I'd like us to build an insect-scale robot with a steerable camera. It's for our own group's work on how very small robots can look around. It should slip into places a beetle could go, stop, look left and right without moving its body, and send small black-and-white pictures live to a phone up to 20 m away. One picture a second is plenty, and it can stand still while it takes them. We'd make about ten a year, put together by hand at our own benches.

It has to pass through a 25 mm square opening and be no longer than 28 mm with everything on it, at any camera angle. Keep it under 3.5 g. It runs on smooth, dry, level indoor floors, and I'd like 30 mm/s and the ability to turn. The camera should reach 25 degrees to each side, get from one side to the other within 1.2 s, and hold an angle for a minute on next to no power. Supply is 3.7 V, about 35 mW while driving, and it should last an hour on a charge. Our programming and charging leads end in a six-way, single-row socket of 1.27 mm pitch, so it has to take that.

Parts should stay under about 300 dollars a robot, not counting our time, and there's no money for tooling. People will pick it up between two fingers, so give them something solid to hold. A tired battery must be replaceable without wrecking the robot. How you do all this is up to you.

**Design reasoning**

## What 3.5 g and one hour leave

At 35 mW and 3.7 V, an hour takes 9.5 mAh. A 10 mAh lithium pouch cell, 12 x 12 x 2 mm, would miss the hour once it had lost a twentieth of its capacity. Mine is 14 mm long. In proportion it holds 11.7 mAh, enough for the hour after losing 18%, and weighs 0.58 g. That leaves 2.9 g for two drives, a camera, its steering and the electronics.

The worst cases are:

- the drives shaking the robot over
- the camera at full angle, where its actuator is weakest
- fingers lifting the robot

## Moving without wheels

| Choice | Option | Result |
|---|---|---|
| Drive | Wheels and small gearmotors | 30 mm/s on 6 mm wheels is 95 rpm; from a 12,000 rpm motor that is about 125:1 on each side. Too many tiny gears and bearings for the price |
| Drive | **Two coin vibration motors, sliding feet** | No gears; one motor alone turns the robot |
| Looking round | Turn the whole robot | The body must move, which the brief rules out |
| Looking round | Small servo | Typically 1 g or more; motors and cell leave 1.1 g for everything else |
| Looking round | **Piezo bender** | 25 mg, and it holds its angle as a charged capacitor |
| Pan joints | Pins | 0.02 mm of play on a 0.41 mm lever is 2.8° |
| Pan joints | **Film flexures** | No play and no friction |

The motors are bought, 10 mm across and 2.7 mm thick. They stand on edge 13 mm apart, so the rotors shake the robot fore and aft and up and down.

Each rotor's unbalance is about 0.7 g·mm (0.22 g of tungsten at 2.9 mm, plus the coils). At 12,000 rpm that is 1.1 N, against a weight of 0.028 N, so the robot would leap. Each motor therefore gets a step-down regulator giving 0.33 to 0.68 V, with a 2.5 V kick to start. At the top setting, about 1,800 rpm, the force is 0.025 N per motor. Two in step still exceed the weight for part of each turn, even at the 1,600 rpm of normal driving (0.020 N each). Staying upright isn't shown: the rocking must be worked out and tested, and the legs set wider or the motors slowed if it falls.

## A chassis around the cell

Two 0.254 mm plates, 16 x 20 mm, hold the cell between them. Two tenoned spacers set the 2.8 mm gap and stand between cell and motors. The cell lies on 0.2 mm release strips, which leaves about 0.6 mm above it. Its front end is level with the plates' front lobes, so it doesn't stick out.

In the lower plate, each motor seats on the ends of a slot shorter than its diameter. The upper slot is 10.12 mm long and clears it. The cases, held by the plates and epoxy, are where fingers lift the robot.

Three legs stand without rocking. They are 0.5 mm brass, 7 mm long, and keep the motors 3.9 mm up. A 1 mm collar under the plate sets each leg's length and squareness.

## Thirty degrees from a fifth of a millimetre

The bender gives 0.3 mm free and 0.09 N blocked at 250 V. I stop at 240 V: 0.29 mm and 0.086 N.

- **Lever.** At 25°, a 0.7 mm lever would need 0.30 mm, which is out of reach. With 0.408 mm between the two films, 25° takes 0.17 mm and 30° takes 0.204 mm, or just under 0.21 mm at the end where the short link's tilt adds to it.
- **Torque.** At 30°, 0.086 x (1 − 0.204/0.288) leaves 0.025 N, on an effective lever of 0.35 mm: 8.9 µN·m. After the frame's give I count on 6.5, against an estimated 5 for films and wires.
- **Hinges.** The film is 0.008 mm PET, free over 0.2 mm. At 30° the worst hinge bends 33° and strains by 0.004 x 0.58/0.2 = 1.2%. End on, π²EI/L² gives about 0.09 N at 2.8 GPa. The stalled bender gives 0.086 N at most, or an estimated 0.065 N after the frame's give. That is close, so I'll stall the first hinge on the bench; if it buckles, the film's free length must come down to about 0.17 mm, as thicker film would take too much of the torque.
- **Frame.** The bender also bends the arm that carries it. Two aluminium flanges, 0.8 x 0.1 mm, yield about 0.03 mm at 30° (FL³/3EI over 12 mm, plus their notches). In phenolic laminate they would yield several times that and use up the 0.08 mm of spare stroke.

The head should ring at about 37 Hz in pan, against 30 Hz at most from the rotors. That estimate leaves little room: the first head has to be measured, and the motors' top setting lowered if the two come closer.

## A camera light enough to swing

The camera sits on two 0.3 mm carbon rods, 2.4 mm apart, which also line up the two hinge laminates. The sensor is 2.3 mm square and the lens 1.5 mm across. The lens holder slides over the sensor's sides, is focused on the live picture, and is then glued. There is no thread to make.

## Flat sheet, stock rod and no tooling

At ten a year, with no money for tooling, moulds are out. Nearly every made piece is flat, so one laser cuts them from drawings. The 300 dollar limit keeps carbon sheet out: phenolic laminate is cheaper, and only the flanges need more stiffness.

| Pieces | Material | Process and what it asks |
|---|---|---|
| Plates, spacers | Phenolic laminate, 0.254 mm | Laser; tabs and slots with 0.02 mm for glue |
| Arm web, ribs, caps, hinge plates, camera stiffener, lens holder | Phenolic laminate, 0.1 and 0.2 mm | Laser; hinge layers laid up as sheets on pins, pressed, then cut free |
| Arm flanges | Aluminium 5052-H32, 0.1 mm | Laser, anodised |
| Hinge and web films | PET, 0.008 and 0.025 mm | Laser |
| Motor pads, cell strips | Foam | Laser |
| Legs | Brass C360 | Turned in one pass, coated |
| Antenna | Copper wire, 0.1 mm | Wire bending |
| Posts, camera rods | Carbon fibre rod, 0.3 and 0.5 mm | Bought, cut to length |
| Six boards | FR4 | Etched, reflowed |
| Motors, cell, bender, sensor, lens, header | – | Bought |

## 240 volts beside a radio

The radio board lies mostly left of the arm and the boost board right of it, with a motor regulator at each rear corner. The 240 V joints are varnished, because leakage would let the camera drift.

Eight 0.02 mm wires leave the camera in a slack loop and end on a small strip on the arm. Thicker wires go down from there, so the bender doesn't have to drag them. All wires are soldered; the only connector is the six-pin header. A shunt on its two rear pins is the on switch.

A straight quarter-wave antenna is 31 mm, taller than the opening. Mine is coiled at its base.

## Building it, and changing the cell

1. Spacers, strips, cell and motors go on the lower plate.
2. The upper plate, with its boards and the front arm post, is wired on the bench through its windows, then lowered on to the spacers' shoulders.
3. The other posts go in and are glued, then the legs, with the chassis on its back.
4. The arm, with hinges, bender and focused camera, threads down two posts on to gauge blocks and is glued.
5. The remaining wires and the shunt go on. The antenna and motor voltages are trimmed on the finished robot.

To change the cell, unsolder its leads at the radio board, pull out the strips, and slide it out at the front.

## Against the brief

| Target | Verdict |
|---|---|
| 25 mm square opening | Met: 20 mm wide, 19.3 mm high |
| 28 mm long | Met: 24.0 mm, and 24.6 mm at the worst camera angle |
| 3.5 g | Met: 2.9 g |
| 30 mm/s, turning | To be tested |
| 3.7 V, about 35 mW | To be tested; 0.6 V on the motors gives 9.5 mA x 3.7 V = 35 mW. If 30 mm/s needs more, this is missed and the drive must change |
| One hour | To be tested; with a new cell and 0.6 V on the motors, 11.7/9.5 h = 74 minutes driving, longer when halted for pictures |
| 25° each way | To be tested; designed for 30° at about 220 V |
| Side to side in 1.2 s | To be tested; paced at 60°/s, 50° takes 0.83 s |
| Hold for a minute | To be tested; depends on leakage and the bender's creep |
| A picture a second at 20 m | To be tested |
| Six-way, 1.27 mm socket | Fits with the shunt pulled off; the programming lead must then link the two rear ways to switch the board on. Whether your leads can do so, and match the header's pin order, is still to be asked |
| Finger grip | To be tested; the motor cases are solid, but fingers first meet the plates' outer strips, 0.49 mm wide, which must be widened if they crack |
| Replaceable cell | Met, with a soldering iron |
| No tooling | Met: no moulds or dies |
| 300 dollars | Not costed; flat laser-cut pieces, phenolic sheet and bought motors serve it. The bender, boards and sensor must be priced before release |

These weak spots remain:

- A grippy floor will slow the robot badly.
- It tips at an estimated 19°.
- Pan has no damper or stop. An overshoot to 48° would put the camera board against the right corner post, so the voltage is stepped gently. If the head still swings near that, it needs a stop.
- No part of the arm can bear a finger. Unless you can live with that, it needs a guard, which isn't in the model yet.
- A cell that has lost more than 18% of its capacity misses the hour, and is due for changing.

design.py (build123d, millimetres) builds the pieces and their assembly, and ends with product, the parts list, where each made piece names the folder of its shop programs. Its other words: bodies: what moves as one, the first standing still; joins: how the copies of a body hold; joints: a tree, each at 0 in the pose drawn; loops: pins that close a linkage; cables: drawn only; order: each copy with the way it comes from, and how far; show: about six seconds of the product at work; flexes: a piece that bends as the hinge; carries: the load of its use; yearly: how many are made in a year; spec: the ratings, loads, sizes and flows of such a product; drives: what moves each axis; tools: tool points with their payload. Part 1 of 2:

FILE: design.py
import math

from build123d import *

# The camera looks along -x; the robot's left side is -y.

# Stock. Sheets are cut by ultraviolet laser, to 0.01
plate_t = 0.254
carbon_t, carbon_thick_t = 0.1, 0.2     # a laminate's skin has its 0.012 of sheet adhesive within this
film_t, web_film_t = 0.008, 0.025
laminate_t, web_t = 2 * carbon_t + film_t, 2 * carbon_t + web_film_t
board_t = 0.25
glue_gap = 0.02                     # across a glued slot
rod_play = 0.04                     # across a glued rod, post or leg
post_d, rod_d = 0.5, 0.3

# Chassis
chassis_l, chassis_w, plate_gap = 16, 20, 2.8
lobe_y, corner_r, notch_r = 5.6, 0.9, 0.3
lower_front_x, upper_front_x = -5.9, -6.3
lower_rear_x, lower_rear_r = 6.4, 1.6
tongue_w = 3.6                      # carries the rear leg
leg_d, leg_l, leg_chamfer = 0.5, 7, 0.1
collar_d, collar_t = 1.0, 0.4       # bears under the plate, and sets the leg's length and squareness
wall_spacer_l, wall_tenon_l = 5, 3  # the two spacers set the plates' gap
legs_at = [(-4.2, -5.5), (-4.2, 5.5), (6.7, 0)]
front_fillet_r, rear_fillet_r, fillet_h = 1.6, 1.1, 3.6
lower_z = leg_l - plate_t
upper_z = leg_l + plate_gap
deck_z = upper_z + plate_t
board_top_z = deck_z + board_t

# Coin motors, type 1027; z runs from the base to the cover
motor_d, motor_t, motor_gap = 10, 2.7, 13
motor_x, motor_z = -1.4, 8.9
motor_tolerance, motor_droop = 0.1, 3       # turned down a little, so that the largest can's tab clears the upper plate
case_t, case_r = 0.2, 0.35
tab_w, tab_reach, tab_pad_x, tab_pad_y = 1.7, 6.4, 5.8, 0.45
shaft_d, sleeve_d, sleeve_play = 0.6, 1.6, 0.03
magnet_d, magnet_bore, magnet_t, flex_t = 8.4, 4.2, 0.55, 0.05
rotor_z, rotor_t, rotor_r, rotor_flat = 1.0, 0.15, 4.5, 3.2
commutator_r, commutator_t, segments = (1.05, 1.85), 0.02, 6
coil_l, coil_w, coil_h, coil_r, coil_angle = 3.9, 2.6, 1.05, 2.85, 75
weight_h, weight_angle, hub_r, washer_t = 1.15, 48, 1.5, 0.1
lug_w, boss_d, boss_h, solder_t = 2.2, 1.2, 0.75, 0.2
coil_build, resin_w, washer_d = 1.05, 2.6, 2.2
lead_d, lead_l, lead_core_d, lead_droop = 0.5, 3.2, 0.2, (3, 9)
pad_d, pad_t = 9.2, 0.3
motor_fillet_x, motor_fillet_l, motor_fillet_w, motor_fillet_slope = -6.7, 2.0, 2.0, 54
motor_y = motor_gap / 2 + motor_t / 2

# Cell
cell_l, cell_w, cell_t = 14, 12, 2
cell_x = -1                         # its front end is level with the plates' lobes
cell_r, seam_z, seam_h, seam_out, fold_h = 0.7, 0.4, 0.35, 0.15, 1.4
cell_tab_y, cell_tab_z, cell_tab_l, cell_tab_w, cell_tab_t = 2.5, 0.6, 0.9, 1.0, 0.1
tape_x, tape_y, tape_w, tape_t = (-5.5, 7.6), 4.9, 2.2, 0.2     # stretch-release strips over the legs' ends, with pull tabs at the rear
cell_z = leg_l + tape_t

# Posts; each ends flush with the underside of its plate
corner_posts_at, corner_post_l = [(-7.2, -motor_y), (-7.2, motor_y)], 9
front_post_at, front_post_l = (-5.9, -web_t / 2 - rod_d / 2), 9.5
rear_post_at, rear_post_l = (7.5, -web_t / 2 - post_d / 2), 10.5
front_bead_r, rear_bead_r, rear_bead_shift, strip_bead_t = 0.55, 0.7, -0.3, 0.05
rod_fillet_r, rod_fillet_h, post_fillet_r, post_fillet_h = 0.38, 1.0, 0.48, 0.6

# Arm frame; its web lies in the plane y = 0
arm_z, web_h, web_x, web_nose_h = 15.75, 1.5, (-7.0, 7.6), 1.0
windows_x, window_h = [(-5.6, -5.3), (-5.0, -4.4), (-4.1, 0.3), (1.0, 5.5)], 0.9
flange_x, flange_w = (-5.7, 7.4), 0.8       # they run on under the root caps, which hand them the bender's moment
flange_y = (-web_t / 2, flange_w - web_t / 2)
flange_tabs_x, flange_tab_l = (-2.0, 2.6, 5.2), 0.7
eye_rim = 0.2                       # round the flanges' eyes, which thread on the two posts
tenon_h, nose_tenon_y, web_taper_x, window_r = 0.6, -0.35, -6.1, 0.1
ribs_x, rib_w = (6.2, 7.1), 2.1
rib_h = web_h + 2 * carbon_t
cap_x, cap_w, cap_tenon_y = (5.7, 7.4), 2.4, 1.6

bender_y, bender_t, core_t = 0.95, 0.3, 0.06
bender_root_h, bender_tip_h, bender_tip_l, bender_root_l, bender_tail_l = 1.4, 0.7, 1.0, 1.5, 0.3
bender_x = ribs_x[0] - carbon_thick_t / 2

# The films bear 0.09 N end on, against 0.065 from the stalled bender. The head rings at 37 Hz in pan and 150 Hz in nod, above the rotors' 30 Hz
pan_x, pan_y, pan_range = -6.5, 2.5, 30
spacer_t, spacer_y = carbon_thick_t, 2.8
lever = laminate_t + spacer_t               # between the two films
link_x = pan_x + lever
tip_flexure_y, crank_flexure_y = 1.5, pan_y
flexure_l = 0.2
hinge_h, output_y = 3.1, 4.15
tip_plate_y = 0.5
rod_y, rod_pitch, rod_l = 3.75, 2.4, 5.1
bender_l = bender_x - link_x + laminate_t / 2

# Camera; board coordinates are as seen from the front, about the optical axis
camera_x = link_x - film_t / 2 - rod_l      # the rods bottom in the link's laminate
lens_y, lens_z = 4.2, 15.4
camera_board_u, camera_board_v, camera_board_chamfer = (-2.0, 2.5), (-2.0, 2.1), 0.5
neck_u, neck_v, neck_w = 3.1, 0.25, 1.1
tack_l, tack_h, tack_bore = 0.8, 0.55, 0.25
sensor_w, sensor_t = 2.3, 0.65
stiffener_w = 0.9                   # behind the board; its holes take the rods
wall_l, wall_tab_w, aperture_d = 1.25, 0.7, 0.35
wall_lap = 0.25                     # the holder slides over the sensor's sides, 0.15 each way, to focus on the live image
holder_w = sensor_w + rod_play + 2 * carbon_t
lens_d, lens_t, lens_r, back_focus = 1.5, 0.8, 0.85, 0.3    # f = 1 mm, imaging 0.4 deep in the sensor's glass
sensor_x = camera_x - board_t - sensor_t

# Boards; radio and boost board are drawn about the chassis's middle
radio_x, radio_y = (-6.3, 7.0), (-6.2, 0.7)
boost_x, boost_y = (-6.3, 8.0), (0.9, 6.3)
board_notch_x, board_notch_y, board_r = 3.4, 5.15, 0.5
regulator_l, regulator_w, regulator_x, regulator_y = 4.2, 4.6, 5.85, 7.65
strip_l, strip_w, strip_t, strip_x, strip_slope, strip_lap = 4.4, 1.7, 0.15, -4.0, 12, 1.1   # it ends 0.3 clear of a socket on the header
header_x, header_y, header_pitch, header_pins = -1.15, -4.9, 1.27, 6    # 1.27 mm pin header
header_w, header_h, pin_w, pin_l, header_hole_d = 2.1, 1.0, 0.4, 4.9, 0.65
pin_tail = 0.2                      # under the board
shunt_l, shunt_w, shunt_h = 2.5, 1.7, 2.0   # the on switch, low on the two rear pins
shunt_grip = 0.02                   # its spring contacts open by this much on the pins
header_at = [(header_x + (k - (header_pins - 1) / 2) * header_pitch, header_y) for k in range(header_pins)]
inductor_at, drum_d, drum_l, drum_flange_t, drum_foot_t = (-5.0, 2.5), 1.7, 1.6, 0.3, 0.15
antenna_d = 0.1
antenna_at, antenna_stem, antenna_r, antenna_pitch, antenna_turns = (6.35, -3.3), 1.0, 0.85, 0.2, 3
antenna_reach, antenna_whip, antenna_bend_r, antenna_rise = 1.8, 5.0, 0.4, 72   # the whip is trimmed to 2.44 GHz on the finished robot
antenna_lead, antenna_bead_h = 0.2, 1.2

# Wire terminals, by signal, in each board's coordinates
fine_hole_d, lead_hole_d = 0.15, 0.3
camera_signals = ["VDD", "GND", "SDA", "SCL", "PCLK", "D0", "LVLD", "FVLD"]
boost_signals = ["VBAT", "GND", "SENSE", "UP", "DOWN", "PUMP"]
motor_signals = ["VBAT", "GND", "EN", "SET"]
radio_to_camera = [(-4.95 + 0.6 * (k % 2), -3.4 + 0.7 * (k // 2)) for k in range(8)]
radio_to_boost = [(-4.85 + 0.5 * k, 0.2) for k in range(6)]
radio_to_left = [(4.7 + 0.55 * k, -4.6) for k in range(4)]
radio_to_right = [(3.1 + 0.55 * k, 0.15) for k in range(4)]
radio_to_cell = [(6.35, -0.75), (6.35, 0.05)]
boost_in = [(-5.45, 3.65), (-3.45, 3.8), (3.5, 4.15), (0.3, 4.2), (2.85, 4.3), (-3.45, 5.6)]
boost_out = [(6.0, 1.55), (7.4, 1.55), (6.0, 4.35)]         # high side, core, ground
regulator_in = [(0.1 + 0.48 * k, 1.78) for k in range(4)]
regulator_out = [(0.68, -1.1), (0.68, -1.72)]
wire_window_w, pin_window_w = 0.7, 1.2      # windows in the upper plate, for the solder joints under the boards
camera_out = [(1.45 + 0.5 * (k % 2), -0.8 + 0.7 * (k // 2)) for k in range(8)]
strip_pads_y, strip_pad_x = [-0.625 - 0.45 * k for k in range(8)], 0.225
strip_tack_x, strip_tack_w, strip_tack_h, strip_tack_bore = -0.65, 0.35, 0.2, 0.08
fine_wire_d, motor_wire_d, cell_wire_d = 0.06, 0.1, 0.25
wire_rise = 1.3                     # wires stand straight up between the boost board's transistors
camera_wire_d = 0.02                # 54 AWG silver-copper, over its enamel, to spare the bender

LOW = (Align.CENTER, Align.CENTER, Align.MIN)


def span(xs, ys, mode=Mode.ADD):
    """A rectangle between two x and two y."""
    with Locations((sum(xs) / 2, sum(ys) / 2)):
        Rectangle(abs(xs[1] - xs[0]), abs(ys[1] - ys[0]), mode=mode)


def about(size):
    return (-size / 2, size / 2)


def holes(places, d):
    with Locations(*places):
        Circle(d / 2, mode=Mode.SUBTRACT)


def outline(points):
    Polygon(*points, align=None)


# Chassis

def plate_sketch(front_x, rear_x, rear_r, slot_l):
    """Two lobes ahead of the motors; beside each motor's slot, a notch for a spacer. The foam pad takes up the motor's thickness."""
    with BuildSketch() as s:
        span((-chassis_l / 2, rear_x), about(chassis_w))
        span((-chassis_l / 2, front_x), (-lobe_y, lobe_y), Mode.SUBTRACT)
        fillet(s.vertices().group_by(Axis.X)[1], notch_r)
        fillet(s.vertices().group_by(Axis.X)[0], corner_r)
        fillet(s.vertices().group_by(Axis.X)[-1], rear_r)
        with Locations(*[(motor_x, side * (motor_y + pad_t / 2)) for side in (-1, 1)]):
            Rectangle(slot_l + glue_gap, motor_t + pad_t + glue_gap, mode=Mode.SUBTRACT)
        with Locations(*[(motor_x, side * (motor_gap - plate_t) / 2) for side in (-1, 1)]):
            Rectangle(wall_tenon_l + glue_gap, plate_t + glue_gap, mode=Mode.SUBTRACT)
        holes([*corner_posts_at, rear_post_at], post_d + rod_play)
    return s.sketch


def make_lower_plate():
    chord = 2 * math.sqrt((motor_d / 2) ** 2 - (motor_z - leg_l) ** 2)      # each motor seats on the ends of its slot
    with BuildPart() as p:
        with BuildSketch():
            add(plate_sketch(lower_front_x, lower_rear_x, lower_rear_r, chord))
            with Locations((lower_rear_x, 0)):
                RectangleRounded(chassis_l - 2 * lower_rear_x, tongue_w, corner_r)
            holes(legs_at, leg_d + rod_play)
            holes([rear_post_at], post_d + rod_play)
        extrude(amount=plate_t)
    return p.part


def solder_window(places, width):
    """One opening under a group of a board's holes."""
    xs, ys = zip(*places)
    with Locations(((min(xs) + max(xs)) / 2, (min(ys) + max(ys)) / 2)):
        RectangleRounded(max(xs) - min(xs) + width, max(ys) - min(ys) + width, notch_r, mode=Mode.SUBTRACT)


def make_upper_plate():
    groups = [radio_to_camera, radio_to_boost, radio_to_left, radio_to_right, radio_to_cell, [antenna_at], boost_out[:2], boost_out[2:],
              boost_in[:2], boost_in[2:5], boost_in[5:], *[[tuple(spot(place, *hole))[:2] for hole in row] for place in regulators for row in (regulator_in, regulator_out)]]
    with BuildPart() as p:
        with BuildSketch():
            add(plate_sketch(upper_front_x, chassis_l / 2, corner_r, motor_d + motor_tolerance))    # it clears the largest can
            holes([front_post_at], rod_d + rod_play)
            solder_window(header_at, pin_window_w)
            for group in groups:
                solder_window(group, wire_window_w)
        extrude(amount=plate_t)
    return p.part


def make_plate_spacer():
    """Stands between the cell and a motor, whose base is glued to it."""
    with BuildPart() as p:
        with BuildSketch():
            Rectangle(wall_spacer_l, plate_gap)
            Rectangle(wall_tenon_l, plate_gap + 2 * plate_t)
        extrude(amount=plate_t)
    return p.part


def make_leg():
    with BuildPart() as p:
        Cylinder(leg_d / 2, leg_l, align=LOW)
        chamfer(p.edges().group_by(Axis.Z)[0], leg_chamfer)
        with Locations((0, 0, lower_z - collar_t)):
            Cylinder(collar_d / 2, collar_t, align=LOW)
    return p.part


def leg_fillet(r):
    """Epoxy that runs down a leg from the plate's underside, over its collar."""
    bore = (leg_d + rod_play) / 2
    with BuildPart() as p:
        with BuildSketch(Plane.XZ):
            with BuildLine():
                Polyline((bore + 0.05, -fillet_h), (bore, -fillet_h), (bore, -collar_t), (collar_d / 2, -collar_t), (collar_d / 2, 0), (r, 0))
                Spline((r, 0), (0.75 * r, -0.3 * fillet_h), (bore + 0.2 * r, -0.62 * fillet_h), (bore + 0.05, -fillet_h))
            make_face()
        revolve(axis=Axis.Z)
    return p.part


def make_front_leg_fillet():
    with BuildPart() as p:
        add(leg_fillet(front_fillet_r))
        split(bisect_by=Plane.XZ.offset(legs_at[1][1] - motor_gap / 2), keep=Keep.TOP)     # it wets the motor's base
    return p.part


def make_rear_leg_fillet():
    return leg_fillet(rear_fillet_r)


def carbon_rod(d, length):
    with BuildPart() as p:      # stock pultruded rod, sold by the length
        Cylinder(d / 2, length, align=LOW)
    return p.part


def make_corner_post():
    return carbon_rod(post_d, corner_post_l)


def make_front_post():
    return carbon_rod(rod_d, front_post_l)


def make_rear_post():
    return carbon_rod(post_d, rear_post_l)


def make_camera_rod():
    return carbon_rod(rod_d, rod_l)


def meniscus(d, r, h):
    """Epoxy round the foot of a rod."""
    bore = (d + glue_gap) / 2
    with BuildPart() as p:
        with BuildSketch(Plane.XZ):
            with BuildLine():
                Polyline((bore + 0.02, h), (bore, h), (bore, 0), (r, 0))
                SagittaArc((r, 0), (bore + 0.02, h), 0.04)
            make_face()
        revolve(axis=Axis.Z)
    return p.part


def make_rod_fillet():
    return meniscus(rod_d, rod_fillet_r, rod_fillet_h)


def make_post_fillet():
    return meniscus(post_d, post_fillet_r, post_fillet_h)


def make_motor_fillet():
    """Epoxy that climbs from the upper plate (z = 0) up the front of a motor's can."""
    slope = math.radians(motor_fillet_slope)
    with BuildPart() as p:
        with BuildSketch(Plane.XZ):
            outline([(motor_fillet_x, 0), (motor_x, 0), (motor_fillet_x + motor_fillet_l * math.cos(slope), motor_fillet_l * math.sin(slope))])
            holes([(motor_x, motor_z - deck_z)], motor_d)
        extrude(amount=motor_fillet_w / 2, both=True)
    return p.part


def make_cell():
    with BuildPart() as p:
        Box(cell_l - 2 * seam_out, cell_w - seam_out, cell_t, align=LOW)
        fillet(p.edges().group_by(Axis.Z)[-1] + p.edges().filter_by(Axis.Z), cell_r)
        with BuildSketch(Plane.XY.offset(seam_z)):      # the pouch's folded seam
            RectangleRounded(cell_l, cell_w - 2 * seam_out, cell_r)
        extrude(amount=seam_h)
        with Locations(*[(0, side * (cell_w - seam_out) / 2, seam_z) for side in (-1, 1)]):     # its side seams, folded up
            Box(cell_l - 2 * seam_out, seam_out, fold_h, align=LOW)
        with Locations(*[(cell_l / 2 + cell_tab_l / 2, side * cell_tab_y, cell_tab_z) for side in (-1, 1)]):
            Box(cell_tab_l, cell_tab_w, cell_tab_t)
    return p.part


def make_cell_tape():
    with BuildPart() as p:
        with BuildSketch() as s:
            span(tape_x, about(tape_w))
            fillet(s.vertices(), notch_r)
        extrude(amount=tape_t)
    return p.part


# Coin motor

def make_motor_base():
    with BuildPart() as p:
        with BuildSketch():
            with PolarLocations(motor_d / 2, 4):    # lugs that the cover is crimped to
                Rectangle(4 * case_t, lug_w)
            Circle(motor_d / 2, mode=Mode.INTERSECT)
            Circle(motor_d / 2 - case_t)
            span((0, tab_reach), about(tab_w))
        extrude(amount=case_t)
        Cylinder(boss_d / 2, boss_h, align=LOW)
        Hole(shaft_d / 2)
    return p.part


def make_motor_cover():
    with BuildPart() as p:
        with Locations((0, 0, case_t)):
            Cylinder(motor_d / 2, motor_t - case_t, align=LOW)
        fillet(p.edges().group_by(Axis.Z)[-1], case_r)
        Cylinder(motor_d / 2 - case_t, motor_t - case_t, align=LOW, mode=Mode.SUBTRACT)
        with Locations((motor_d / 2, 0, case_t)):   # way out for the flex
            Box(1, tab_w, 2 * flex_t, align=LOW, mode=Mode.SUBTRACT)
        Hole(shaft_d / 2)
    return p.part


def make_motor_shaft():
    with BuildPart() as p:
        Cylinder(shaft_d / 2, motor_t, align=LOW)
    return p.part


def make_motor_flex():
    with BuildPart() as p:
        with BuildSketch(Plane.XY.offset(case_t)):
            Circle(magnet_d / 2)
            span((0, tab_reach), about(tab_w - 0.1))
            Circle(boss_d / 2 + flex_t, mode=Mode.SUBTRACT)
        extrude(amount=flex_t)
        with Locations(*[(tab_pad_x, side * tab_pad_y, case_t + flex_t) for side in (-1, 1)]):     # solder pads
            Box(0.8, 0.55, solder_t, align=LOW)
    return p.part


def make_motor_magnet():
    with BuildPart() as p:
        with BuildSketch(Plane.XY.offset(case_t + flex_t)):
            Circle(magnet_d / 2)
            Circle(magnet_bore / 2, mode=Mode.SUBTRACT)
        extrude(amount=magnet_t)
    return p.part


def make_motor_brush():
    foot, tip, t = case_t + flex_t, rotor_z - commutator_t, 0.04
    with BuildPart() as p:
        with BuildSketch(Plane.XZ.offset(sum(commutator_r) / 2)):
            outline([(-1.1, foot), (-0.7, foot), (0.1, tip - t), (0.3, tip - t), (0.3, tip), (0.08, tip), (-0.72, foot + t), (-1.1, foot + t)])
        extrude(amount=0.15, both=True)
    return p.part


def make_motor_washer():
    with BuildPart() as p:
        with BuildSketch(Plane.XY.offset(motor_t - case_t - washer_t)):
            Circle(washer_d / 2)
            Circle(shaft_d / 2, mode=Mode.SUBTRACT)
        extrude(amount=washer_t)
    return p.part


def make_motor_lead():
    """Cut short, with a tinned end; it lies along x on its solder pad."""
    with BuildPart() as p:
        with BuildSketch(Plane.YZ):
            Circle(lead_d / 2)
        extrude(amount=lead_l - lead_d)
        with BuildSketch(Plane.YZ):
            Circle(lead_core_d / 2)
        extrude(amount=lead_l)
    return p.part


def make_rotor_board():
    with BuildPart() as p:
        with BuildSketch(Plane.XY.offset(rotor_z)):
            Circle(rotor_r)
            Rectangle(2 * rotor_flat, motor_d, mode=Mode.INTERSECT)
        extrude(amount=rotor_t)
        with BuildSketch(Plane.XY.offset(rotor_z)):     # commutator
            Circle(commutator_r[1])
            Circle(commutator_r[0], mode=Mode.SUBTRACT)
            with PolarLocations(sum(commutator_r) / 2, segments):
                Rectangle(1.2, 0.08, mode=Mode.SUBTRACT)
        extrude(amount=-commutator_t)
        Hole(sleeve_d / 2)
    return p.part


def make_rotor_coil():
    with BuildPart() as p:
        with BuildSketch(Plane.XY.offset(rotor_z + rotor_t)):
            with Locations((coil_r, 0)):
                SlotOverall(coil_l, coil_w, rotation=90)
                SlotOverall(coil_l - 2 * coil_build, coil_w - 2 * coil_build, rotation=90, mode=Mode.SUBTRACT)
        extrude(amount=coil_h)
    return p.part


def clear_coils():
    with PolarLocations(coil_r, 2, -coil_angle, 4 * coil_angle):
        SlotOverall(coil_l + 2 * glue_gap, coil_w + 2 * glue_gap, rotation=90, mode=Mode.SUBTRACT)


def make_rotor_weight():
    flank = motor_d * math.tan(math.radians(weight_angle))
    with BuildPart() as p:
        with BuildSketch(Plane.XY.offset(rotor_z + rotor_t)):
            outline([(0, 0), (motor_d, -flank), (motor_d, flank)])
            Circle(rotor_r, mode=Mode.INTERSECT)
            Circle(hub_r, mode=Mode.SUBTRACT)
            clear_coils()
        extrude(amount=weight_h)
        with BuildSketch(Plane.XY.offset(rotor_z)):     # lip over the board's edge
            Circle(rotor_r)
            span((rotor_flat, motor_d), about(motor_d), Mode.INTERSECT)
        extrude(amount=rotor_t)
    return p.part


def make_rotor_resin():
    with BuildPart() as p:
        with BuildSketch(Plane.XY.offset(rotor_z + rotor_t)):
            Circle(hub_r)
            span((-rotor_flat + 0.2, 0), about(resin_w))
            Circle(sleeve_d / 2, mode=Mode.SUBTRACT)
        extrude(amount=coil_h)
    return p.part


def make_rotor_sleeve():
    with BuildPart() as p:
        with BuildSketch(Plane.XY.offset(rotor_z)):
            Circle(sleeve_d / 2)
            Circle((shaft_d + sleeve_play) / 2, mode=Mode.SUBTRACT)
        extrude(amount=motor_t - case_t - washer_t - rotor_z)
    return p.part


def make_motor_pad():
    with BuildPart() as p:
        with BuildSketch():
            Circle(pad_d / 2)
        extrude(amount=pad_t)
    return p.part



def web_sketch():
    """x along the arm, y up; mortises take the nose plate and the root ribs."""
    nose = [(web_x[0], web_nose_h / 2), (web_taper_x, web_h / 2), (web_x[1], web_h / 2)]
    with BuildSketch() as s:
        outline([(x, -z) for x, z in nose] + nose[::-1])
        with Locations(*[(x, 0) for x in flange_tabs_x]):
            Rectangle(flange_tab_l, rib_h)
        with Locations((pan_x, 0)):
            Rectangle(laminate_t + glue_gap, tenon_h + glue_gap, mode=Mode.SUBTRACT)
        with Locations(*[(x, 0) for x in ribs_x]):
            Rectangle(carbon_thick_t + glue_gap, tenon_h + glue_gap, mode=Mode.SUBTRACT)
    return s.sketch


def make_arm_web():
    with BuildPart() as p:
        with BuildSketch():
            add(web_sketch())
            for x0, x1 in windows_x:
                with Locations(((x0 + x1) / 2, 0)):
                    RectangleRounded(x1 - x0, window_h, window_r, mode=Mode.SUBTRACT)
        extrude(amount=carbon_t)
    return p.part


def make_arm_film():
    with BuildPart() as p:
        extrude(web_sketch(), amount=web_film_t)
    return p.part


def make_arm_flange():
    with BuildPart() as p:
        with BuildSketch():
            span(flange_x, flange_y)
            for place, d in ((front_post_at, rod_d), (rear_post_at, post_d)):
                with Locations(place):
                    Circle((d + rod_play) / 2 + eye_rim)
                span((place[0], place[0] - math.copysign(d + eye_rim, place[0])), (place[1], web_t / 2))
                holes([place], d + rod_play)
            with Locations(*[(x, 0) for x in flange_tabs_x]):
                Rectangle(flange_tab_l + glue_gap, web_t, mode=Mode.SUBTRACT)
        extrude(amount=carbon_t)
    return p.part


def make_root_rib():
    with BuildPart() as p:
        with BuildSketch():
            span((web_t / 2, rib_w), about(web_h))
            span((flange_y[1] + glue_gap, rib_w), about(rib_h))     # the flanges pass over it
            Rectangle(web_t, tenon_h)
            with Locations((cap_tenon_y, 0)):
                Rectangle(tenon_h, rib_h + 2 * carbon_t)
            with Locations((bender_y, 0)):          # the bender's root is glued in here
                Rectangle(bender_t + glue_gap, bender_root_h + glue_gap, mode=Mode.SUBTRACT)
        extrude(amount=carbon_thick_t)
    return p.part


def make_root_cap():
    with BuildPart() as p:
        with BuildSketch():
            span(cap_x, (-web_t / 2, cap_w - web_t / 2))
            with Locations(*[(x, cap_tenon_y) for x in ribs_x]):
                Rectangle(carbon_thick_t + glue_gap, tenon_h + glue_gap, mode=Mode.SUBTRACT)
        extrude(amount=carbon_t)
    return p.part


def make_bender_root():
    with BuildPart() as p:
        with BuildSketch():
            span((0, bender_root_l), about(bender_root_h))
        extrude(amount=bender_t / 2, both=True)
        with BuildSketch():                         # the bare core, for its wire
            span((bender_root_l, bender_root_l + bender_tail_l), about(bender_tip_h))
        extrude(amount=core_t / 2, both=True)
    return p.part


def make_bender_blade():
    edge = [(0, bender_root_h / 2), (bender_tip_l - bender_l, bender_tip_h / 2), (-bender_l, bender_tip_h / 2)]
    with BuildPart() as p:
        with BuildSketch():
            outline(edge + [(x, -z) for x, z in edge[::-1]])
        extrude(amount=bender_t / 2, both=True)
    return p.part


def post_bead(r, d, shift):
    """Epoxy on the web's outer face (z = 0), round a post that lies along y."""
    with BuildPart() as p:
        with Locations((shift, 0)):
            Sphere(r)
        split(bisect_by=Plane.XY)
        with Locations((0, 0, d / 2 - 0.01)):
            Cylinder(d / 2 + 0.01, 4 * r, rotation=(90, 0, 0), mode=Mode.SUBTRACT)
    return p.part


def make_front_post_bead():
    return post_bead(front_bead_r, rod_d, 0)


def make_rear_post_bead():
    return post_bead(rear_bead_r, post_d, rear_bead_shift)


# Pan linkage; sketches have x across the robot and y up.
# Two laminates of skin, film and skin. Each is laid up as whole sheets on pins, with its hinge gaps cut beforehand, then hot-pressed and cut free as one

def nose_face():
    span((web_t / 2, pan_y - flexure_l / 2), about(hinge_h))
    span((nose_tenon_y, web_t / 2), about(tenon_h))


def rod_holes(y=rod_y):
    holes([(y, z) for z in about(rod_pitch)], rod_d + rod_play)


def tip_slot():
    with Locations((bender_y, 0)):
        Rectangle(bender_t + glue_gap, bender_tip_h + glue_gap, mode=Mode.SUBTRACT)


def output_layer(from_y, t, pierced=True):
    with BuildPart() as p:
        with BuildSketch():
            span((from_y, output_y), about(hinge_h))
            if pierced:
                rod_holes()
        extrude(amount=t)
    return p.part


def make_nose_plate():
    with BuildPart() as p:
        with BuildSketch():
            nose_face()
        extrude(amount=carbon_t)
    return p.part


def make_output_plate():
    return output_layer(pan_y + flexure_l / 2, carbon_t)


def make_lever_spacer():
    return output_layer(spacer_y, spacer_t)


def make_crank_plate():
    return output_layer(crank_flexure_y + flexure_l / 2, carbon_t)


def make_crank_back():
    return output_layer(crank_flexure_y + flexure_l / 2, carbon_t, pierced=False)      # the rods' depth stop


def make_coupler_plate():
    with BuildPart() as p:
        with BuildSketch():
            span((tip_flexure_y + flexure_l / 2, crank_flexure_y - flexure_l / 2), about(hinge_h))
        extrude(amount=carbon_t)
    return p.part


def make_tip_plate():
    with BuildPart() as p:
        with BuildSketch():
            span((tip_plate_y, tip_flexure_y - flexure_l / 2), about(hinge_h))
            tip_slot()
        extrude(amount=carbon_t)
    return p.part


def make_pan_film():
    with BuildPart() as p:
        with BuildSketch():
            nose_face()
            span((pan_y - flexure_l / 2, output_y), about(hinge_h))
            rod_holes()
        extrude(amount=film_t)
    return p.part


def make_link_film():
    with BuildPart() as p:
        with BuildSketch():
            span((tip_plate_y, output_y), about(hinge_h))
            tip_slot()
        extrude(amount=film_t)
    return p.part


# Camera

def make_image_sensor():
    with BuildPart() as p:
        Box(sensor_w, sensor_w, sensor_t, align=LOW)
    return p.part


def make_camera_stiffener():
    """Laid flush with the board's top and bottom edges; x and y as in the linkage."""
    with BuildPart() as p:
        with BuildSketch():
            span(about(stiffener_w), [lens_z - arm_z + v for v in camera_board_v])
            rod_holes(0)
        extrude(amount=carbon_thick_t)
    return p.part


def make_lens_wall():
    """One of four, each lapping the next; y runs from the sensor's face to the cap."""
    with BuildPart() as p:
        with BuildSketch():
            span((-holder_w / 2, holder_w / 2 - carbon_t), (-wall_lap, wall_l))
            span(about(wall_tab_w), (wall_l, wall_l + carbon_t))
            with Locations((0, back_focus + carbon_thick_t / 2)):       # takes a tab of the lens seat
                Rectangle(wall_tab_w + glue_gap, carbon_thick_t + glue_gap, mode=Mode.SUBTRACT)
        extrude(amount=carbon_t)
    return p.part


def make_lens_seat():
    inside = holder_w - 2 * carbon_t - glue_gap
    with BuildPart() as p:
        with BuildSketch():
            Rectangle(inside, inside)
            Rectangle(holder_w, wall_tab_w)
            Rectangle(wall_tab_w, holder_w)
            Circle((lens_d + rod_play) / 2, mode=Mode.SUBTRACT)
        extrude(amount=carbon_thick_t)
    return p.part


def make_lens():
    edge_t = lens_t - lens_r + math.sqrt(lens_r ** 2 - (lens_d / 2) ** 2)
    with BuildPart() as p:
        with BuildSketch(Plane.XZ):
            with BuildLine():
                Polyline((0, lens_t), (0, 0), (lens_d / 2, 0), (lens_d / 2, edge_t))
                RadiusArc((lens_d / 2, edge_t), (0, lens_t), -lens_r)
            make_face()
        revolve(axis=Axis.Z)
    return p.part


def make_aperture_cap():
    with BuildPart() as p:
        with BuildSketch():
            Rectangle(holder_w, holder_w)
            with PolarLocations(holder_w / 2, 4):
                Rectangle(2 * carbon_t, wall_tab_w + glue_gap, mode=Mode.SUBTRACT)
            Circle(aperture_d / 2, mode=Mode.SUBTRACT)
        extrude(amount=carbon_t)
    return p.part



def make_camera_board():
    with BuildPart() as p:
        with BuildSketch() as s:
            span(camera_board_u, camera_board_v)
            chamfer(s.vertices(), camera_board_chamfer)
            span((0, neck_u), (neck_v - neck_w / 2, neck_v + neck_w / 2))
            holes(camera_out, fine_hole_d)
        extrude(amount=board_t)
    return p.part


def deck_board(xs, ys, side):
    """Notched at the rear for the motor regulator on that side."""
    with BuildSketch() as s:
        span(xs, ys)
        span((board_notch_x, chassis_l), (side * board_notch_y, side * chassis_w), Mode.SUBTRACT)
        fillet(s.vertices(), board_r)
    return s.sketch


def make_radio_board():
    with BuildPart() as p:
        with BuildSketch():
            add(deck_board(radio_x, radio_y, -1))
            holes([front_post_at], 2 * board_r)     # a bite round the post's foot
            holes(header_at, header_hole_d)
            holes(radio_to_camera + radio_to_boost + radio_to_left + radio_to_right + [antenna_at], fine_hole_d)
            holes(radio_to_cell, lead_hole_d)
        extrude(amount=board_t)
    return p.part


def make_boost_board():
    with BuildPart() as p:
        with BuildSketch():
            add(deck_board(boost_x, boost_y, 1))
            holes(boost_in, fine_hole_d)
            holes(boost_out, lead_hole_d)
        extrude(amount=board_t)
    return p.part


def make_motor_regulator():
    with BuildPart() as p:
        with BuildSketch():
            RectangleRounded(regulator_l, regulator_w, board_r)
            holes(regulator_in, fine_hole_d)
            holes(regulator_out, lead_hole_d)
        extrude(amount=board_t)
    return p.part


def make_terminal_strip():
    with BuildPart() as p:
        with BuildSketch() as s:
            span(about(strip_w), (-strip_l, 0))
            fillet(s.vertices(), notch_r)
        extrude(amount=strip_t)
    return p.part


def make_strip_bead():
    """Epoxy between the top flange (z = 0) and the sloping strip."""
    rise = flange_w * math.tan(math.radians(strip_slope))
    with BuildPart() as p:
        with BuildSketch(Plane.YZ):
            outline([(0, 0), (flange_w, 0), (flange_w, strip_bead_t + rise), (0, strip_bead_t)])
        extrude(amount=strip_w / 2 - notch_r, both=True)
    return p.part


def make_camera_tack():
    """Epoxy that holds the wire bundle, along x, on the camera board's neck."""
    with BuildPart() as p:
        Box(tack_l, neck_w, tack_h, align=LOW)
        fillet(p.edges().group_by(Axis.Z)[-1] + p.edges().filter_by(Axis.Z), tack_bore)
        with Locations((0, 0, tack_h / 2)):
            Cylinder(tack_bore / 2, tack_l, rotation=(0, 90, 0), mode=Mode.SUBTRACT)
    return p.part


def make_strip_tack():
    """Epoxy that holds each camera wire ahead of its pad."""
    with BuildPart() as p:
        with Locations((0, -strip_l / 2)):
            Box(strip_tack_w, strip_l - 2 * notch_r, strip_tack_h, align=LOW)
        fillet(p.edges().group_by(Axis.Z)[-1], strip_tack_h / 4)
        with Locations(*[(0, y, strip_tack_h / 3) for y in strip_pads_y]):
            Cylinder(strip_tack_bore / 2, strip_tack_w, rotation=(0, 90, 0), mode=Mode.SUBTRACT)
    return p.part


def make_header_body():
    with BuildPart() as p:
        with BuildSketch():
            with GridLocations(header_pitch, 0, header_pins, 1):
                RectangleRounded(header_pitch + 0.1, header_w, 0.3)
                Rectangle(pin_w, pin_w, mode=Mode.SUBTRACT)
        extrude(amount=header_h)
    return p.part


def make_header_pin():
    with BuildPart() as p:      # its tail is trimmed within the upper plate's window
        Box(pin_w, pin_w, pin_l, align=LOW)
        chamfer(p.edges().group_by(Axis.Z)[-1], 0.1)
    return p.part


def make_run_shunt():
    with BuildPart() as p:
        Box(shunt_l, shunt_w, shunt_h, align=LOW)
        chamfer(p.edges().group_by(Axis.Z)[-1], pin_w / 2)
        with GridLocations(header_pitch, 0, 2, 1):
            Box(pin_w, pin_w - shunt_grip, shunt_h, align=LOW, mode=Mode.SUBTRACT)
    return p.part


def make_inductor_core():
    with BuildPart() as p:
        with Locations((0, 0, drum_foot_t + drum_d / 2 - 0.05)):
            Cylinder(drum_d / 2, drum_l, rotation=(90, 0, 0))
            Cylinder(drum_d, drum_l - 2 * drum_flange_t, rotation=(90, 0, 0), mode=Mode.SUBTRACT)
            Cylinder(drum_d / 5, drum_l, rotation=(90, 0, 0))
        Box(drum_d, drum_l, drum_foot_t, align=LOW)
    return p.part


def make_inductor_winding():
    with BuildPart() as p:
        with BuildSketch(Plane.XZ):
            with Locations((0, drum_foot_t + drum_d / 2 - 0.05)):
                Circle(drum_d / 2 - 0.08)
                Circle(drum_d / 5, mode=Mode.SUBTRACT)
        extrude(amount=drum_l / 2 - drum_flange_t, both=True)
    return p.part


def make_antenna():
    """A stem, three turns about an upright axis, a run to the rear, and the whip."""
    climb = math.atan2(antenna_pitch, 2 * math.pi * antenna_r)
    with BuildPart() as p:
        with BuildLine() as path:
            stem = Line((0, 0, 0), (0, 0, antenna_stem))
            knee = TangentArc(stem @ 1, stem @ 1 + Vector(1 - math.sin(climb), 0, math.cos(climb)) * antenna_bend_r, tangent=stem % 1)
            lead = Line(knee @ 1, knee @ 1 + (knee % 1) * antenna_lead)
            with BuildLine(mode=Mode.PRIVATE) as turns:
                Helix(antenna_pitch, antenna_turns * antenna_pitch, antenna_r)
            coil = turns.line.edge().moved(Location(lead @ 1 + Vector(0, antenna_r, 0), (0, 0, -90)))
            add(coil)
            run = Line(coil @ 1, coil @ 1 + (lead % 1) * antenna_reach)
            chord = (run % 1).rotate(Axis.Y, -antenna_rise / 2) * (2 * antenna_bend_r * math.sin(math.radians(antenna_rise / 2)))
            elbow = TangentArc(run @ 1, run @ 1 + chord, tangent=run % 1)
            Line(elbow @ 1, elbow @ 1 + (elbow % 1) * antenna_whip)
        with BuildSketch():
            Circle(antenna_d / 2)
        sweep(path=path.wire())
    return p.part


def make_antenna_bead():
    """Cyanoacrylate that fills the helix and fixes its turns."""
    with BuildPart() as p:
        Cylinder(antenna_r - antenna_d / 2, antenna_bead_h, align=LOW)
        fillet(p.edges().group_by(Axis.Z)[-1], antenna_bead_h / 3)
    return p.part


# Places

def spot(place, x, y, z=board_t):
    return (place * Pos(x, y, z)).position


def along_arm(y, x=0):
    """A sheet that stands along the arm, its thickness from y toward -y."""
    return Location((x, y, arm_z), (90, 0, 0))


def across_arm(x, y=0):
    """A sheet that stands across the arm, its thickness from x toward the rear."""
    return Location(Plane((x, y, arm_z), x_dir=(0, 1, 0), z_dir=(1, 0, 0)))


def on_lens_axis(x):
    return Location(Plane((x, lens_y, lens_z), x_dir=(0, -1, 0), z_dir=(-1, 0, 0)))


def skins(x):
    return [across_arm(x - laminate_t / 2), across_arm(x + film_t / 2)]

sides = {"left": -1, "right": 1}
motors = [Location((motor_x, s * motor_gap / 2, motor_z), (-90 * s, 0, s * motor_droop)) for s in sides.values()]
rotors = [m * Rot(0, 0, s * (90 - motor_droop)) for m, s in zip(motors, sides.values())]
# upper leads, then lower; each droops a little. The motors are alike and face apart, so the left one has red above, the right one black
leads = [[m * Location((tab_pad_x, s * pole * tab_pad_y, case_t + flex_t + solder_t + lead_d / 2), (0, 0, s * droop)) for m, s in zip(motors, sides.values())]
         for pole, droop in zip((-1, 1), lead_droop)]
regulators = [Location((regulator_x, s * regulator_y, deck_z), (0, 0, 90 + 90 * s)) for s in sides.values()]
deck = Location((0, 0, deck_z))
strip_bead_place = Location((strip_x, -web_t / 2, arm_z + rib_h / 2))
strip_place = strip_bead_place * Location((0, 0, strip_bead_t), (strip_slope, 0, 0)) * Pos(0, strip_lap, 0)
camera_tack_place = on_lens_axis(camera_x) * Location((neck_u - tack_l / 2, neck_v, 0), (180, 0, 0))
antenna_bead_place = deck * Pos(*antenna_at) * Pos(antenna_bend_r + antenna_lead, antenna_r, antenna_stem + antenna_bend_r - antenna_pitch)
strip_tack_place = strip_place * Pos(strip_tack_x, 0, strip_t)
rod_fillet_places = [*(across_arm(x, rod_y) * Location((0, z, 0), (flip, 0, 0)) for x, flip in ((camera_x + carbon_thick_t, 0), (pan_x - laminate_t / 2, 180))
                       for z in about(rod_pitch)),
                     Location((*front_post_at, deck_z))]

if __name__ == "__main__":
    leg, front_fillet, corner_post, camera_rod = make_leg(), make_front_leg_fillet(), make_corner_post(), make_camera_rod()
    rod_fillet, post_fillet, lead = make_rod_fillet(), make_post_fillet(), make_motor_lead()
    base, cover, shaft, flex, magnet = make_motor_base(), make_motor_cover(), make_motor_shaft(), make_motor_flex(), make_motor_magnet()
    brush, washer, motor_pad, regulator = make_motor_brush(), make_motor_washer(), make_motor_pad(), make_motor_regulator()
    rotor_board, coil, weight, resin, sleeve = make_rotor_board(), make_rotor_coil(), make_rotor_weight(), make_rotor_resin(), make_rotor_sleeve()
    web, flange, rib, cap, pin, wall = make_arm_web(), make_arm_flange(), make_root_rib(), make_root_cap(), make_header_pin(), make_lens_wall()
    nose, output, coupler, tip = make_nose_plate(), make_output_plate(), make_coupler_plate(), make_tip_plate()
    spacer, tape, motor_fillet = make_plate_spacer(), make_cell_tape(), make_motor_fillet()
    assembly = Compound(children=[
        Location((0, 0, lower_z)) * make_lower_plate(),  # Lower plate-1
        Location((0, 0, upper_z)) * make_upper_plate(),  # Upper plate-1
        *[Location((motor_x, s * motor_gap / 2, leg_l + plate_gap / 2), (90 * s, 0, 0)) * spacer for s in sides.values()],  # Plate spacer
        *[Location((x, y, 0)) * leg for x, y in legs_at],  # Leg
        *[Location((x, y, lower_z), (0, 0, 180 * (y < 0))) * front_fillet for x, y in legs_at[:2]],  # Front leg fillet
        Location((*legs_at[2], lower_z)) * make_rear_leg_fillet(),  # Rear leg fillet-1
        *[Location((x, y, lower_z)) * corner_post for x, y in corner_posts_at],  # Corner post
        Location((*front_post_at, upper_z)) * make_front_post(),  # Front post-1
        Location((*rear_post_at, lower_z)) * make_rear_post(),  # Rear post-1
        *[Location((x, y, z)) * post_fillet for z in (leg_l, deck_z) for x, y in [*corner_posts_at, rear_post_at]],  # Post fillet
        *[Location((0, s * tape_y, leg_l)) * tape for s in sides.values()],  # Cell tape
        Location((cell_x, 0, cell_z)) * make_cell(),  # Cell-1
        *[m * base for m in motors],  # Motor base
        *[m * cover for m in motors],  # Motor cover
        *[m * shaft for m in motors],  # Motor shaft
        *[m * flex for m in motors],  # Motor flex
        *[m * magnet for m in motors],  # Motor magnet
        *[m * Rot(0, 0, a) * brush for m in motors for a in (0, 180)],  # Motor brush
        *[m * washer for m in motors],  # Motor washer
        *[place * lead for place in (leads[0][0], leads[1][1])],  # Motor red lead
        *[place * lead for place in (leads[1][0], leads[0][1])],  # Motor black lead
        *[r * rotor_board for r in rotors],  # Rotor board
        *[r * Rot(0, 0, a) * coil for r in rotors for a in (-coil_angle, coil_angle)],  # Rotor coil
        *[r * weight for r in rotors],  # Rotor weight
        *[r * resin for r in rotors],  # Rotor resin
        *[r * sleeve for r in rotors],  # Rotor sleeve
        *[m * Pos(0, 0, motor_t) * motor_pad for m in motors],  # Motor pad
        *[Location((0, s * motor_y, deck_z)) * motor_fillet for s in sides.values()],  # Motor fillet
        deck * make_radio_board(),  # Radio board-1
        deck * make_boost_board(),  # Boost board-1
        *[place * regulator for place in regulators],  # Motor regulator
        Location((header_x, header_y, board_top_z)) * make_header_body(),  # Header body-1
        *[Location((x, y, deck_z - pin_tail)) * pin for x, y in header_at],  # Header pin
        Location((header_at[-1][0] - header_pitch / 2, header_y, board_top_z + header_h)) * make_run_shunt(),  # Run shunt-1
        Location((*inductor_at, board_top_z)) * make_inductor_core(),  # Inductor core-1
        Location((*inductor_at, board_top_z)) * make_inductor_winding(),  # Inductor winding-1
        Location((*antenna_at, deck_z)) * make_antenna(),  # Antenna-1
        antenna_bead_place * make_antenna_bead(),  # Antenna bead-1
        *[along_arm(y) * web for y in (-web_film_t / 2, web_t / 2)],  # Arm web
        along_arm(web_film_t / 2) * make_arm_film(),  # Arm film-1
        *[Location((0, 0, arm_z + z)) * flange for z in (-rib_h / 2, web_h / 2)],  # Arm flange
        *[across_arm(x - carbon_thick_t / 2) * rib for x in ribs_x],  # Root rib
        *[Location((0, 0, arm_z + z)) * cap for z in (-rib_h / 2 - carbon_t, rib_h / 2)],  # Root cap
        along_arm(bender_y, bender_x) * make_bender_root(),  # Bender root-1
        along_arm(bender_y, bender_x) * make_bender_blade(),  # Bender blade-1
        along_arm(-web_t / 2, front_post_at[0]) * make_front_post_bead(),  # Front post bead-1
        along_arm(-web_t / 2, rear_post_at[0]) * make_rear_post_bead(),  # Rear post bead-1
        strip_bead_place * make_strip_bead(),  # Strip bead-1
        strip_place * make_terminal_strip(),  # Terminal strip-1
        strip_tack_place * make_strip_tack(),  # Strip tack-1
        *[place * nose for place in skins(pan_x)],  # Nose plate
        across_arm(pan_x - film_t / 2) * make_pan_film(),  # Pan film-1
        *[place * output for place in skins(pan_x)],  # Output plate
        across_arm(pan_x + laminate_t / 2) * make_lever_spacer(),  # Lever spacer-1
        skins(link_x)[0] * make_crank_plate(),  # Crank plate-1
        skins(link_x)[1] * make_crank_back(),  # Crank back-1
        across_arm(link_x - film_t / 2) * make_link_film(),  # Link film-1
        *[place * coupler for place in skins(link_x)],  # Coupler plate
        *[place * tip for place in skins(link_x)],  # Tip plate
        *[across_arm(camera_x, rod_y) * Pos(0, z, 0) * camera_rod for z in about(rod_pitch)],  # Camera rod
        *[place * rod_fillet for place in rod_fillet_places],  # Rod fillet
        on_lens_axis(camera_x) * make_camera_board(),  # Camera board-1
        across_arm(camera_x, rod_y) * make_camera_stiffener(),  # Camera stiffener-1
        camera_tack_place * make_camera_tack(),  # Camera tack-1
        on_lens_axis(camera_x - board_t) * make_image_sensor(),  # Image sensor-1
        *[on_lens_axis(sensor_x) * Rot(0, 0, a) * Location((0, holder_w / 2, 0), (90, 0, 0)) * wall for a in range(0, 360, 90)],  # Lens wall
        on_lens_axis(sensor_x - back_focus) * make_lens_seat(),  # Lens seat-1
        on_lens_axis(sensor_x - back_focus) * make_lens(),  # Lens-1
        on_lens_axis(sensor_x - wall_l) * make_aperture_cap(),  # Aperture cap-1
    ])


# Wiring

def wire(d, finish, *stations, on_head=0):
    """A wire through stations: a point, or (point, way) where its direction is given. The first on_head of them turn with the head."""
    points = [Vector(s[0] if isinstance(s, tuple) and len(s) == 2 else s) for s in stations]
    through = []
    for k, (station, q) in enumerate(zip(stations, points)):
        given = isinstance(station, tuple) and len(station) == 2
        way = Vector(station[1]) if given else (q - points[k - 1]).normalized() + (points[k + 1] - q).normalized()
        through.append(["head" if k < on_head else "frame", [round(v, 3) for v in q], [round(v, 3) for v in way.normalized()]])
    return {"d": d, "finish": finish, "through": through}


UP, DOWN, FRONT, REAR, LEFT, RIGHT = (0, 0, 1), (0, 0, -1), (-1, 0, 0), (1, 0, 0), (0, -1, 0), (0, 1, 0)
ENAMEL, DARK_ENAMEL = "#e08c7a paint", "#6f6680 paint"
LEAD_COLOURS = ("#c8283c plastic", "black plastic")
loop_reach = [1.0, 5.2, 3.6, 1.2, 2.2, 1.0, 1.5, 0.9]       # how far each wire swings back from the strip

cables = []
for k, y in enumerate(strip_pads_y):
    # from the camera, through its tack and a loop that stays slack at both ends of the pan, to the strip
    hole, turn = spot(on_lens_axis(camera_x), *camera_out[k], 0), math.radians(45 * k)
    entry, leave = (spot(camera_tack_place, x, 0.08 * math.sin(turn), tack_h / 2 + 0.08 * math.cos(turn)) for x in about(tack_l))
    held, pad = spot(strip_tack_place, -strip_tack_w / 2, y, strip_tack_h / 3), spot(strip_place, -strip_pad_x, y, strip_t + camera_wire_d / 2)
    past_post = [Vector(front_post_at[0], front_post_at[1] - rod_d - 0.1 * k, held.Z)] if held.Y > front_post_at[1] else []     # all pass left of the front post
    cables.append(wire(camera_wire_d, DARK_ENAMEL, (hole, REAR), (entry, LEFT), (leave, LEFT), (-11.1, -1.5 - 0.15 * k, 15.5 + 0.12 * (k % 5)),
                       (-8.4, -2.7 - 0.25 * k, 16.5 - 0.04 * k), *past_post, (held, REAR), (pad, REAR), on_head=3))
    # from the strip down to the radio board
    pad, hole, reach = spot(strip_place, strip_pad_x, y, strip_t + fine_wire_d / 2), spot(deck, *radio_to_camera[k]), loop_reach[k]
    swing = Vector(pad.X + 0.7 + reach, min(pad.Y - 0.3, -0.9), pad.Z + 0.12 * reach)
    cables.append(wire(fine_wire_d, ENAMEL, (pad, (1, 0, 0.5)), (swing, (0.3, -0.2, -1)), (hole.X + 1.0 + 0.3 * reach, hole.Y + 0.1, 13.3 - 0.1 * k), (hole, DOWN)))
for k, (a, b) in enumerate(zip(radio_to_boost, boost_in)):
    a, b = spot(deck, *a), spot(deck, *b)
    cables.append(wire(fine_wire_d, ENAMEL, (a, UP), (a + b) / 2 + Vector(0, 0.5 + 0.1 * k, 2.9 - 0.1 * k), (b + Vector(0, 0, wire_rise), DOWN), (b, DOWN)))
for k, hole in enumerate(regulator_in):
    a, b = spot(deck, *radio_to_left[k]), spot(regulators[0], *hole)
    cables.append(wire(fine_wire_d, ENAMEL, (a, UP), (a + b) / 2 + Vector(0.3 * k, 0, 1.0 + 0.3 * k), (b, DOWN)))
    a, b = spot(deck, *radio_to_right[k]), spot(regulators[1], *hole)
    cables.append(wire(fine_wire_d, ENAMEL, (a, UP), (3.6 + 0.45 * k, 1.6, 12.1 + 0.15 * k), (5.2 - 0.3 * k, 4.6, 12.1 + 0.2 * k), (b, DOWN)))
bender_end_x = bender_x + bender_root_l
for k, hole in enumerate(boost_out):
    side = k - 1    # outer electrode, core, outer electrode
    end = (bender_end_x - 0.1, bender_y + side * bender_t / 2, arm_z) if side else (bender_end_x + bender_tail_l, bender_y, arm_z)
    cables.append(wire(fine_wire_d, ENAMEL, (spot(deck, *hole), UP), (7.2 + 0.6 * k, 0.8 + 1.0 * k, 13.6), (8.6 + 0.2 * k, bender_y + 0.45 * side, 15.2), (end, (-1, -0.4 * side, 0))))
for k, hole in enumerate(regulator_out):    # plus goes to the upper lead: the right motor is reversed, and both rotors turn the same way
    for lead_place, place in zip(leads[k], regulators):
        a, b = spot(lead_place, lead_l, 0, 0), spot(place, *hole)
        cables.append(wire(motor_wire_d, ENAMEL, (a, REAR), (chassis_l / 2 + 0.5 + 0.3 * k, (a.Y + b.Y) / 2, deck_z), (chassis_l / 2 - 0.5, b.Y, 11.5 + 0.2 * k), (b, DOWN)))
for k, hole in enumerate(radio_to_cell):
    a, b = Vector(cell_x + cell_l / 2 + cell_tab_l, (2 * k - 1) * cell_tab_y, cell_z + cell_tab_z), spot(deck, *hole)
    cables.append(wire(cell_wire_d, LEAD_COLOURS[k], (a, REAR), (chassis_l / 2 + 0.7, 0.6 * a.Y, 9.7), (7.3, b.Y + 1.1 * k - 0.4, 11.2), (b, DOWN)))


# Product

def copies(name, count, first=1):
    return [f"{name}-{k}" for k in range(first, first + count)]


def made(name, material, finish, **more):
    return {name: {"folder": name.lower().replace(" ", "_"), "material": material, "finish": finish, **more}}


def bought(name, unit, material, finish, grams):
    return {name: {"bought": unit, "material": material, "finish": finish, "grams": grams}}


def stator(n):
    return [f"Motor {part}-{n}" for part in ("base", "cover", "shaft", "flex", "magnet", "washer", "red lead", "black lead")] + copies("Motor brush", 2, 2 * n - 1)


def rotor(n):
    return [f"Rotor {part}-{n}" for part in ("board", "weight", "resin", "sleeve")] + copies("Rotor coil", 2, 2 * n - 1)


def glued(one, *others):
    return [[one, other, "glue"] for other in others]


def put(names, way, travel):
    return {"put": [names] if isinstance(names, str) else names, "from": way, "travel": travel}


def laminate(name, front, film, rear):
    """Each layer goes on the pins as one sheet; its pieces part only at the release cut."""
    return {"group": name, "steps": [{"put": front[:1]}, *[put(piece, REAR, 2) for piece in (*front[1:], film, *rear)]]}


def stock_rod(name, d, length):
    return bought(name, f"pultruded carbon fibre rod {d} mm, {length} long", "carbon fibre", CARBON, round(1.5e-3 * math.pi * d ** 2 / 4 * length, 4))


def poured(*names):
    return {"put": list(names), "in_place": "poured"}


LAMINATE, FOIL, FILM = "phenolic laminate", "aluminium 5052-H32", "PET"
CARBON, AMBER, GLASS_EPOXY, RESIN = "#24232e plastic", "#c9bb3c plastic", "#b4b8d2 plastic", "#dcdcee plastic"
MOTOR = "coin vibration motor 1027, brushed, 3 V 60 mA, 12000 rpm"
BENDER = "piezo bimorph bender actuator, PZT-5H on a carbon core, insulated root and tip, 14 x 1.4 x 0.3, 250 V, 0.3 mm each way free, 0.09 N blocked"
HEADER = "pin header 1 x 6, 1.27 mm"
INDUCTOR = "tapped drum inductor 1:8, 10 uH"
EPOXY = "two-part epoxy resin, poured and cured in place"
carbon_sheets = ["Arm web", "Root rib", "Root cap", "Nose plate", "Output plate", "Lever spacer", "Crank plate", "Crank back", "Coupler plate", "Tip plate",
                 "Camera stiffener", "Lens wall", "Lens seat", "Aperture cap"]
walls, pins = copies("Lens wall", 4), copies("Header pin", header_pins)

product = {
    "name": "Insect-scale robot with a steerable camera",
    "yearly": 10,
    "pieces": {
        **made("Lower plate", LAMINATE, GLASS_EPOXY), **made("Upper plate", LAMINATE, GLASS_EPOXY), **made("Plate spacer", LAMINATE, GLASS_EPOXY),
        **made("Leg", "brass C360", "gold"), **made("Motor pad", "foam", "#26242f foam"), **made("Cell tape", "foam", "white foam"), **made("Antenna", "copper", "copper"),
        **{k: v for name in carbon_sheets for k, v in made(name, LAMINATE, CARBON).items()},
        **made("Arm flange", FOIL, "black anodised"), **made("Arm film", FILM, AMBER),
        **made("Pan film", FILM, AMBER, flexible=True), **made("Link film", FILM, AMBER, flexible=True),
        **made("Radio board", "FR4", "#b9803f plastic"), **made("Boost board", "FR4", "#b9803f plastic"), **made("Motor regulator", "FR4", "#cfcbd0 plastic"),
        **made("Camera board", "FR4", "#d3d0c4 plastic"), **made("Terminal strip", "FR4", "#d3d0c4 plastic"),
        **stock_rod("Corner post", post_d, corner_post_l), **stock_rod("Front post", rod_d, front_post_l),
        **stock_rod("Rear post", post_d, rear_post_l), **stock_rod("Camera rod", rod_d, rod_l),
        **bought("Cell", "lithium polymer pouch cell 14 x 12 x 2, 3.7 V 11.7 mAh minimum", "aluminium laminate", "#c8c6dc paint", 0.58),
        **bought("Motor base", MOTOR, "steel", "stainless steel", 0.125), **bought("Motor cover", MOTOR, "steel", "chrome", 0.23),
        **bought("Motor red lead", MOTOR, "copper", LEAD_COLOURS[0], 0.002), **bought("Motor black lead", MOTOR, "copper", LEAD_COLOURS[1], 0.002),
        **bought("Motor shaft", MOTOR, "stainless steel", "stainless steel", 0.006), **bought("Motor flex", MOTOR, "polyimide", "#c98a1e plastic", 0.006),
        **bought("Motor magnet", MOTOR, "NdFeB", "nickel", 0.17), **bought("Motor brush", MOTOR, "phosphor bronze", "gold", 0.0002),
        **bought("Motor washer", MOTOR, "PET", "white plastic", 0.0005), **bought("Rotor board", MOTOR, "FR4", "green plastic", 0.016),
        **bought("Rotor coil", MOTOR, "copper", "copper", 0.05), **bought("Rotor weight", MOTOR, "tungsten", "grey paint", 0.22),
        **bought("Rotor resin", MOTOR, "PBT", "black plastic", 0.014), **bought("Rotor sleeve", MOTOR, "sintered bronze", "brass", 0.016),
        **bought("Bender root", BENDER, "PZT", "#77748a paint", 0.004), **bought("Bender blade", BENDER, "PZT", "#77748a paint", 0.021),
        **bought("Header body", HEADER, "PA6", "black plastic", 0.02), **bought("Header pin", HEADER, "brass", "gold", 0.006),
        **bought("Run shunt", "jumper shunt 1.27 mm, open top, low profile, 1 A", "PBT", "#e8532c plastic", 0.015),
        **bought("Inductor core", INDUCTOR, "ferrite", "#2b2a33 paint", 0.01), **bought("Inductor winding", INDUCTOR, "copper", "copper", 0.009),
        **bought("Image sensor", "Himax HM01B0 image sensor, 2.8 V 2 mW", "glass", "#bfdcd6 paint", 0.0067),
        **bought("Lens", "plano-convex lens 1.5 mm, f 1.0 mm", "glass", "clear", 0.0048),
        **bought("Front leg fillet", EPOXY, "resin", RESIN, 0.011), **bought("Rear leg fillet", EPOXY, "resin", RESIN, 0.005),
        **bought("Front post bead", EPOXY, "resin", "#4a4858 plastic", 0.0002), **bought("Rear post bead", EPOXY, "resin", RESIN, 0.0006),
        **bought("Strip bead", EPOXY, "resin", RESIN, 0.0001), **bought("Rod fillet", EPOXY, "resin", CARBON, 0.0001),
        **bought("Post fillet", EPOXY, "resin", "#4a4858 plastic", 0.0002), **bought("Camera tack", EPOXY, "resin", RESIN, 0.0004),
        **bought("Strip tack", EPOXY, "resin", RESIN, 0.0003), **bought("Motor fillet", EPOXY, "resin", RESIN, 0.0008),
        **bought("Antenna bead", "cyanoacrylate resin, poured and cured in place", "resin", "#f0a868 plastic", 0.0025),
    },
    "bodies": {
        "frame": ["Lower plate-1"],
        "left rotor": rotor(1),
        "right rotor": rotor(2),
        "bender": ["Bender blade-1", *copies("Tip plate", 2)],
        "coupler": [*copies("Coupler plate", 2), "Link film-1"],
        "head": [*copies("Output plate", 2), "Lever spacer-1", "Crank plate-1", "Crank back-1", *copies("Camera rod", 2), *copies("Rod fillet", 4),
                 "Camera stiffener-1", "Camera board-1", "Camera tack-1", "Image sensor-1", *walls, "Lens seat-1", "Lens-1", "Aperture cap-1"],
    },
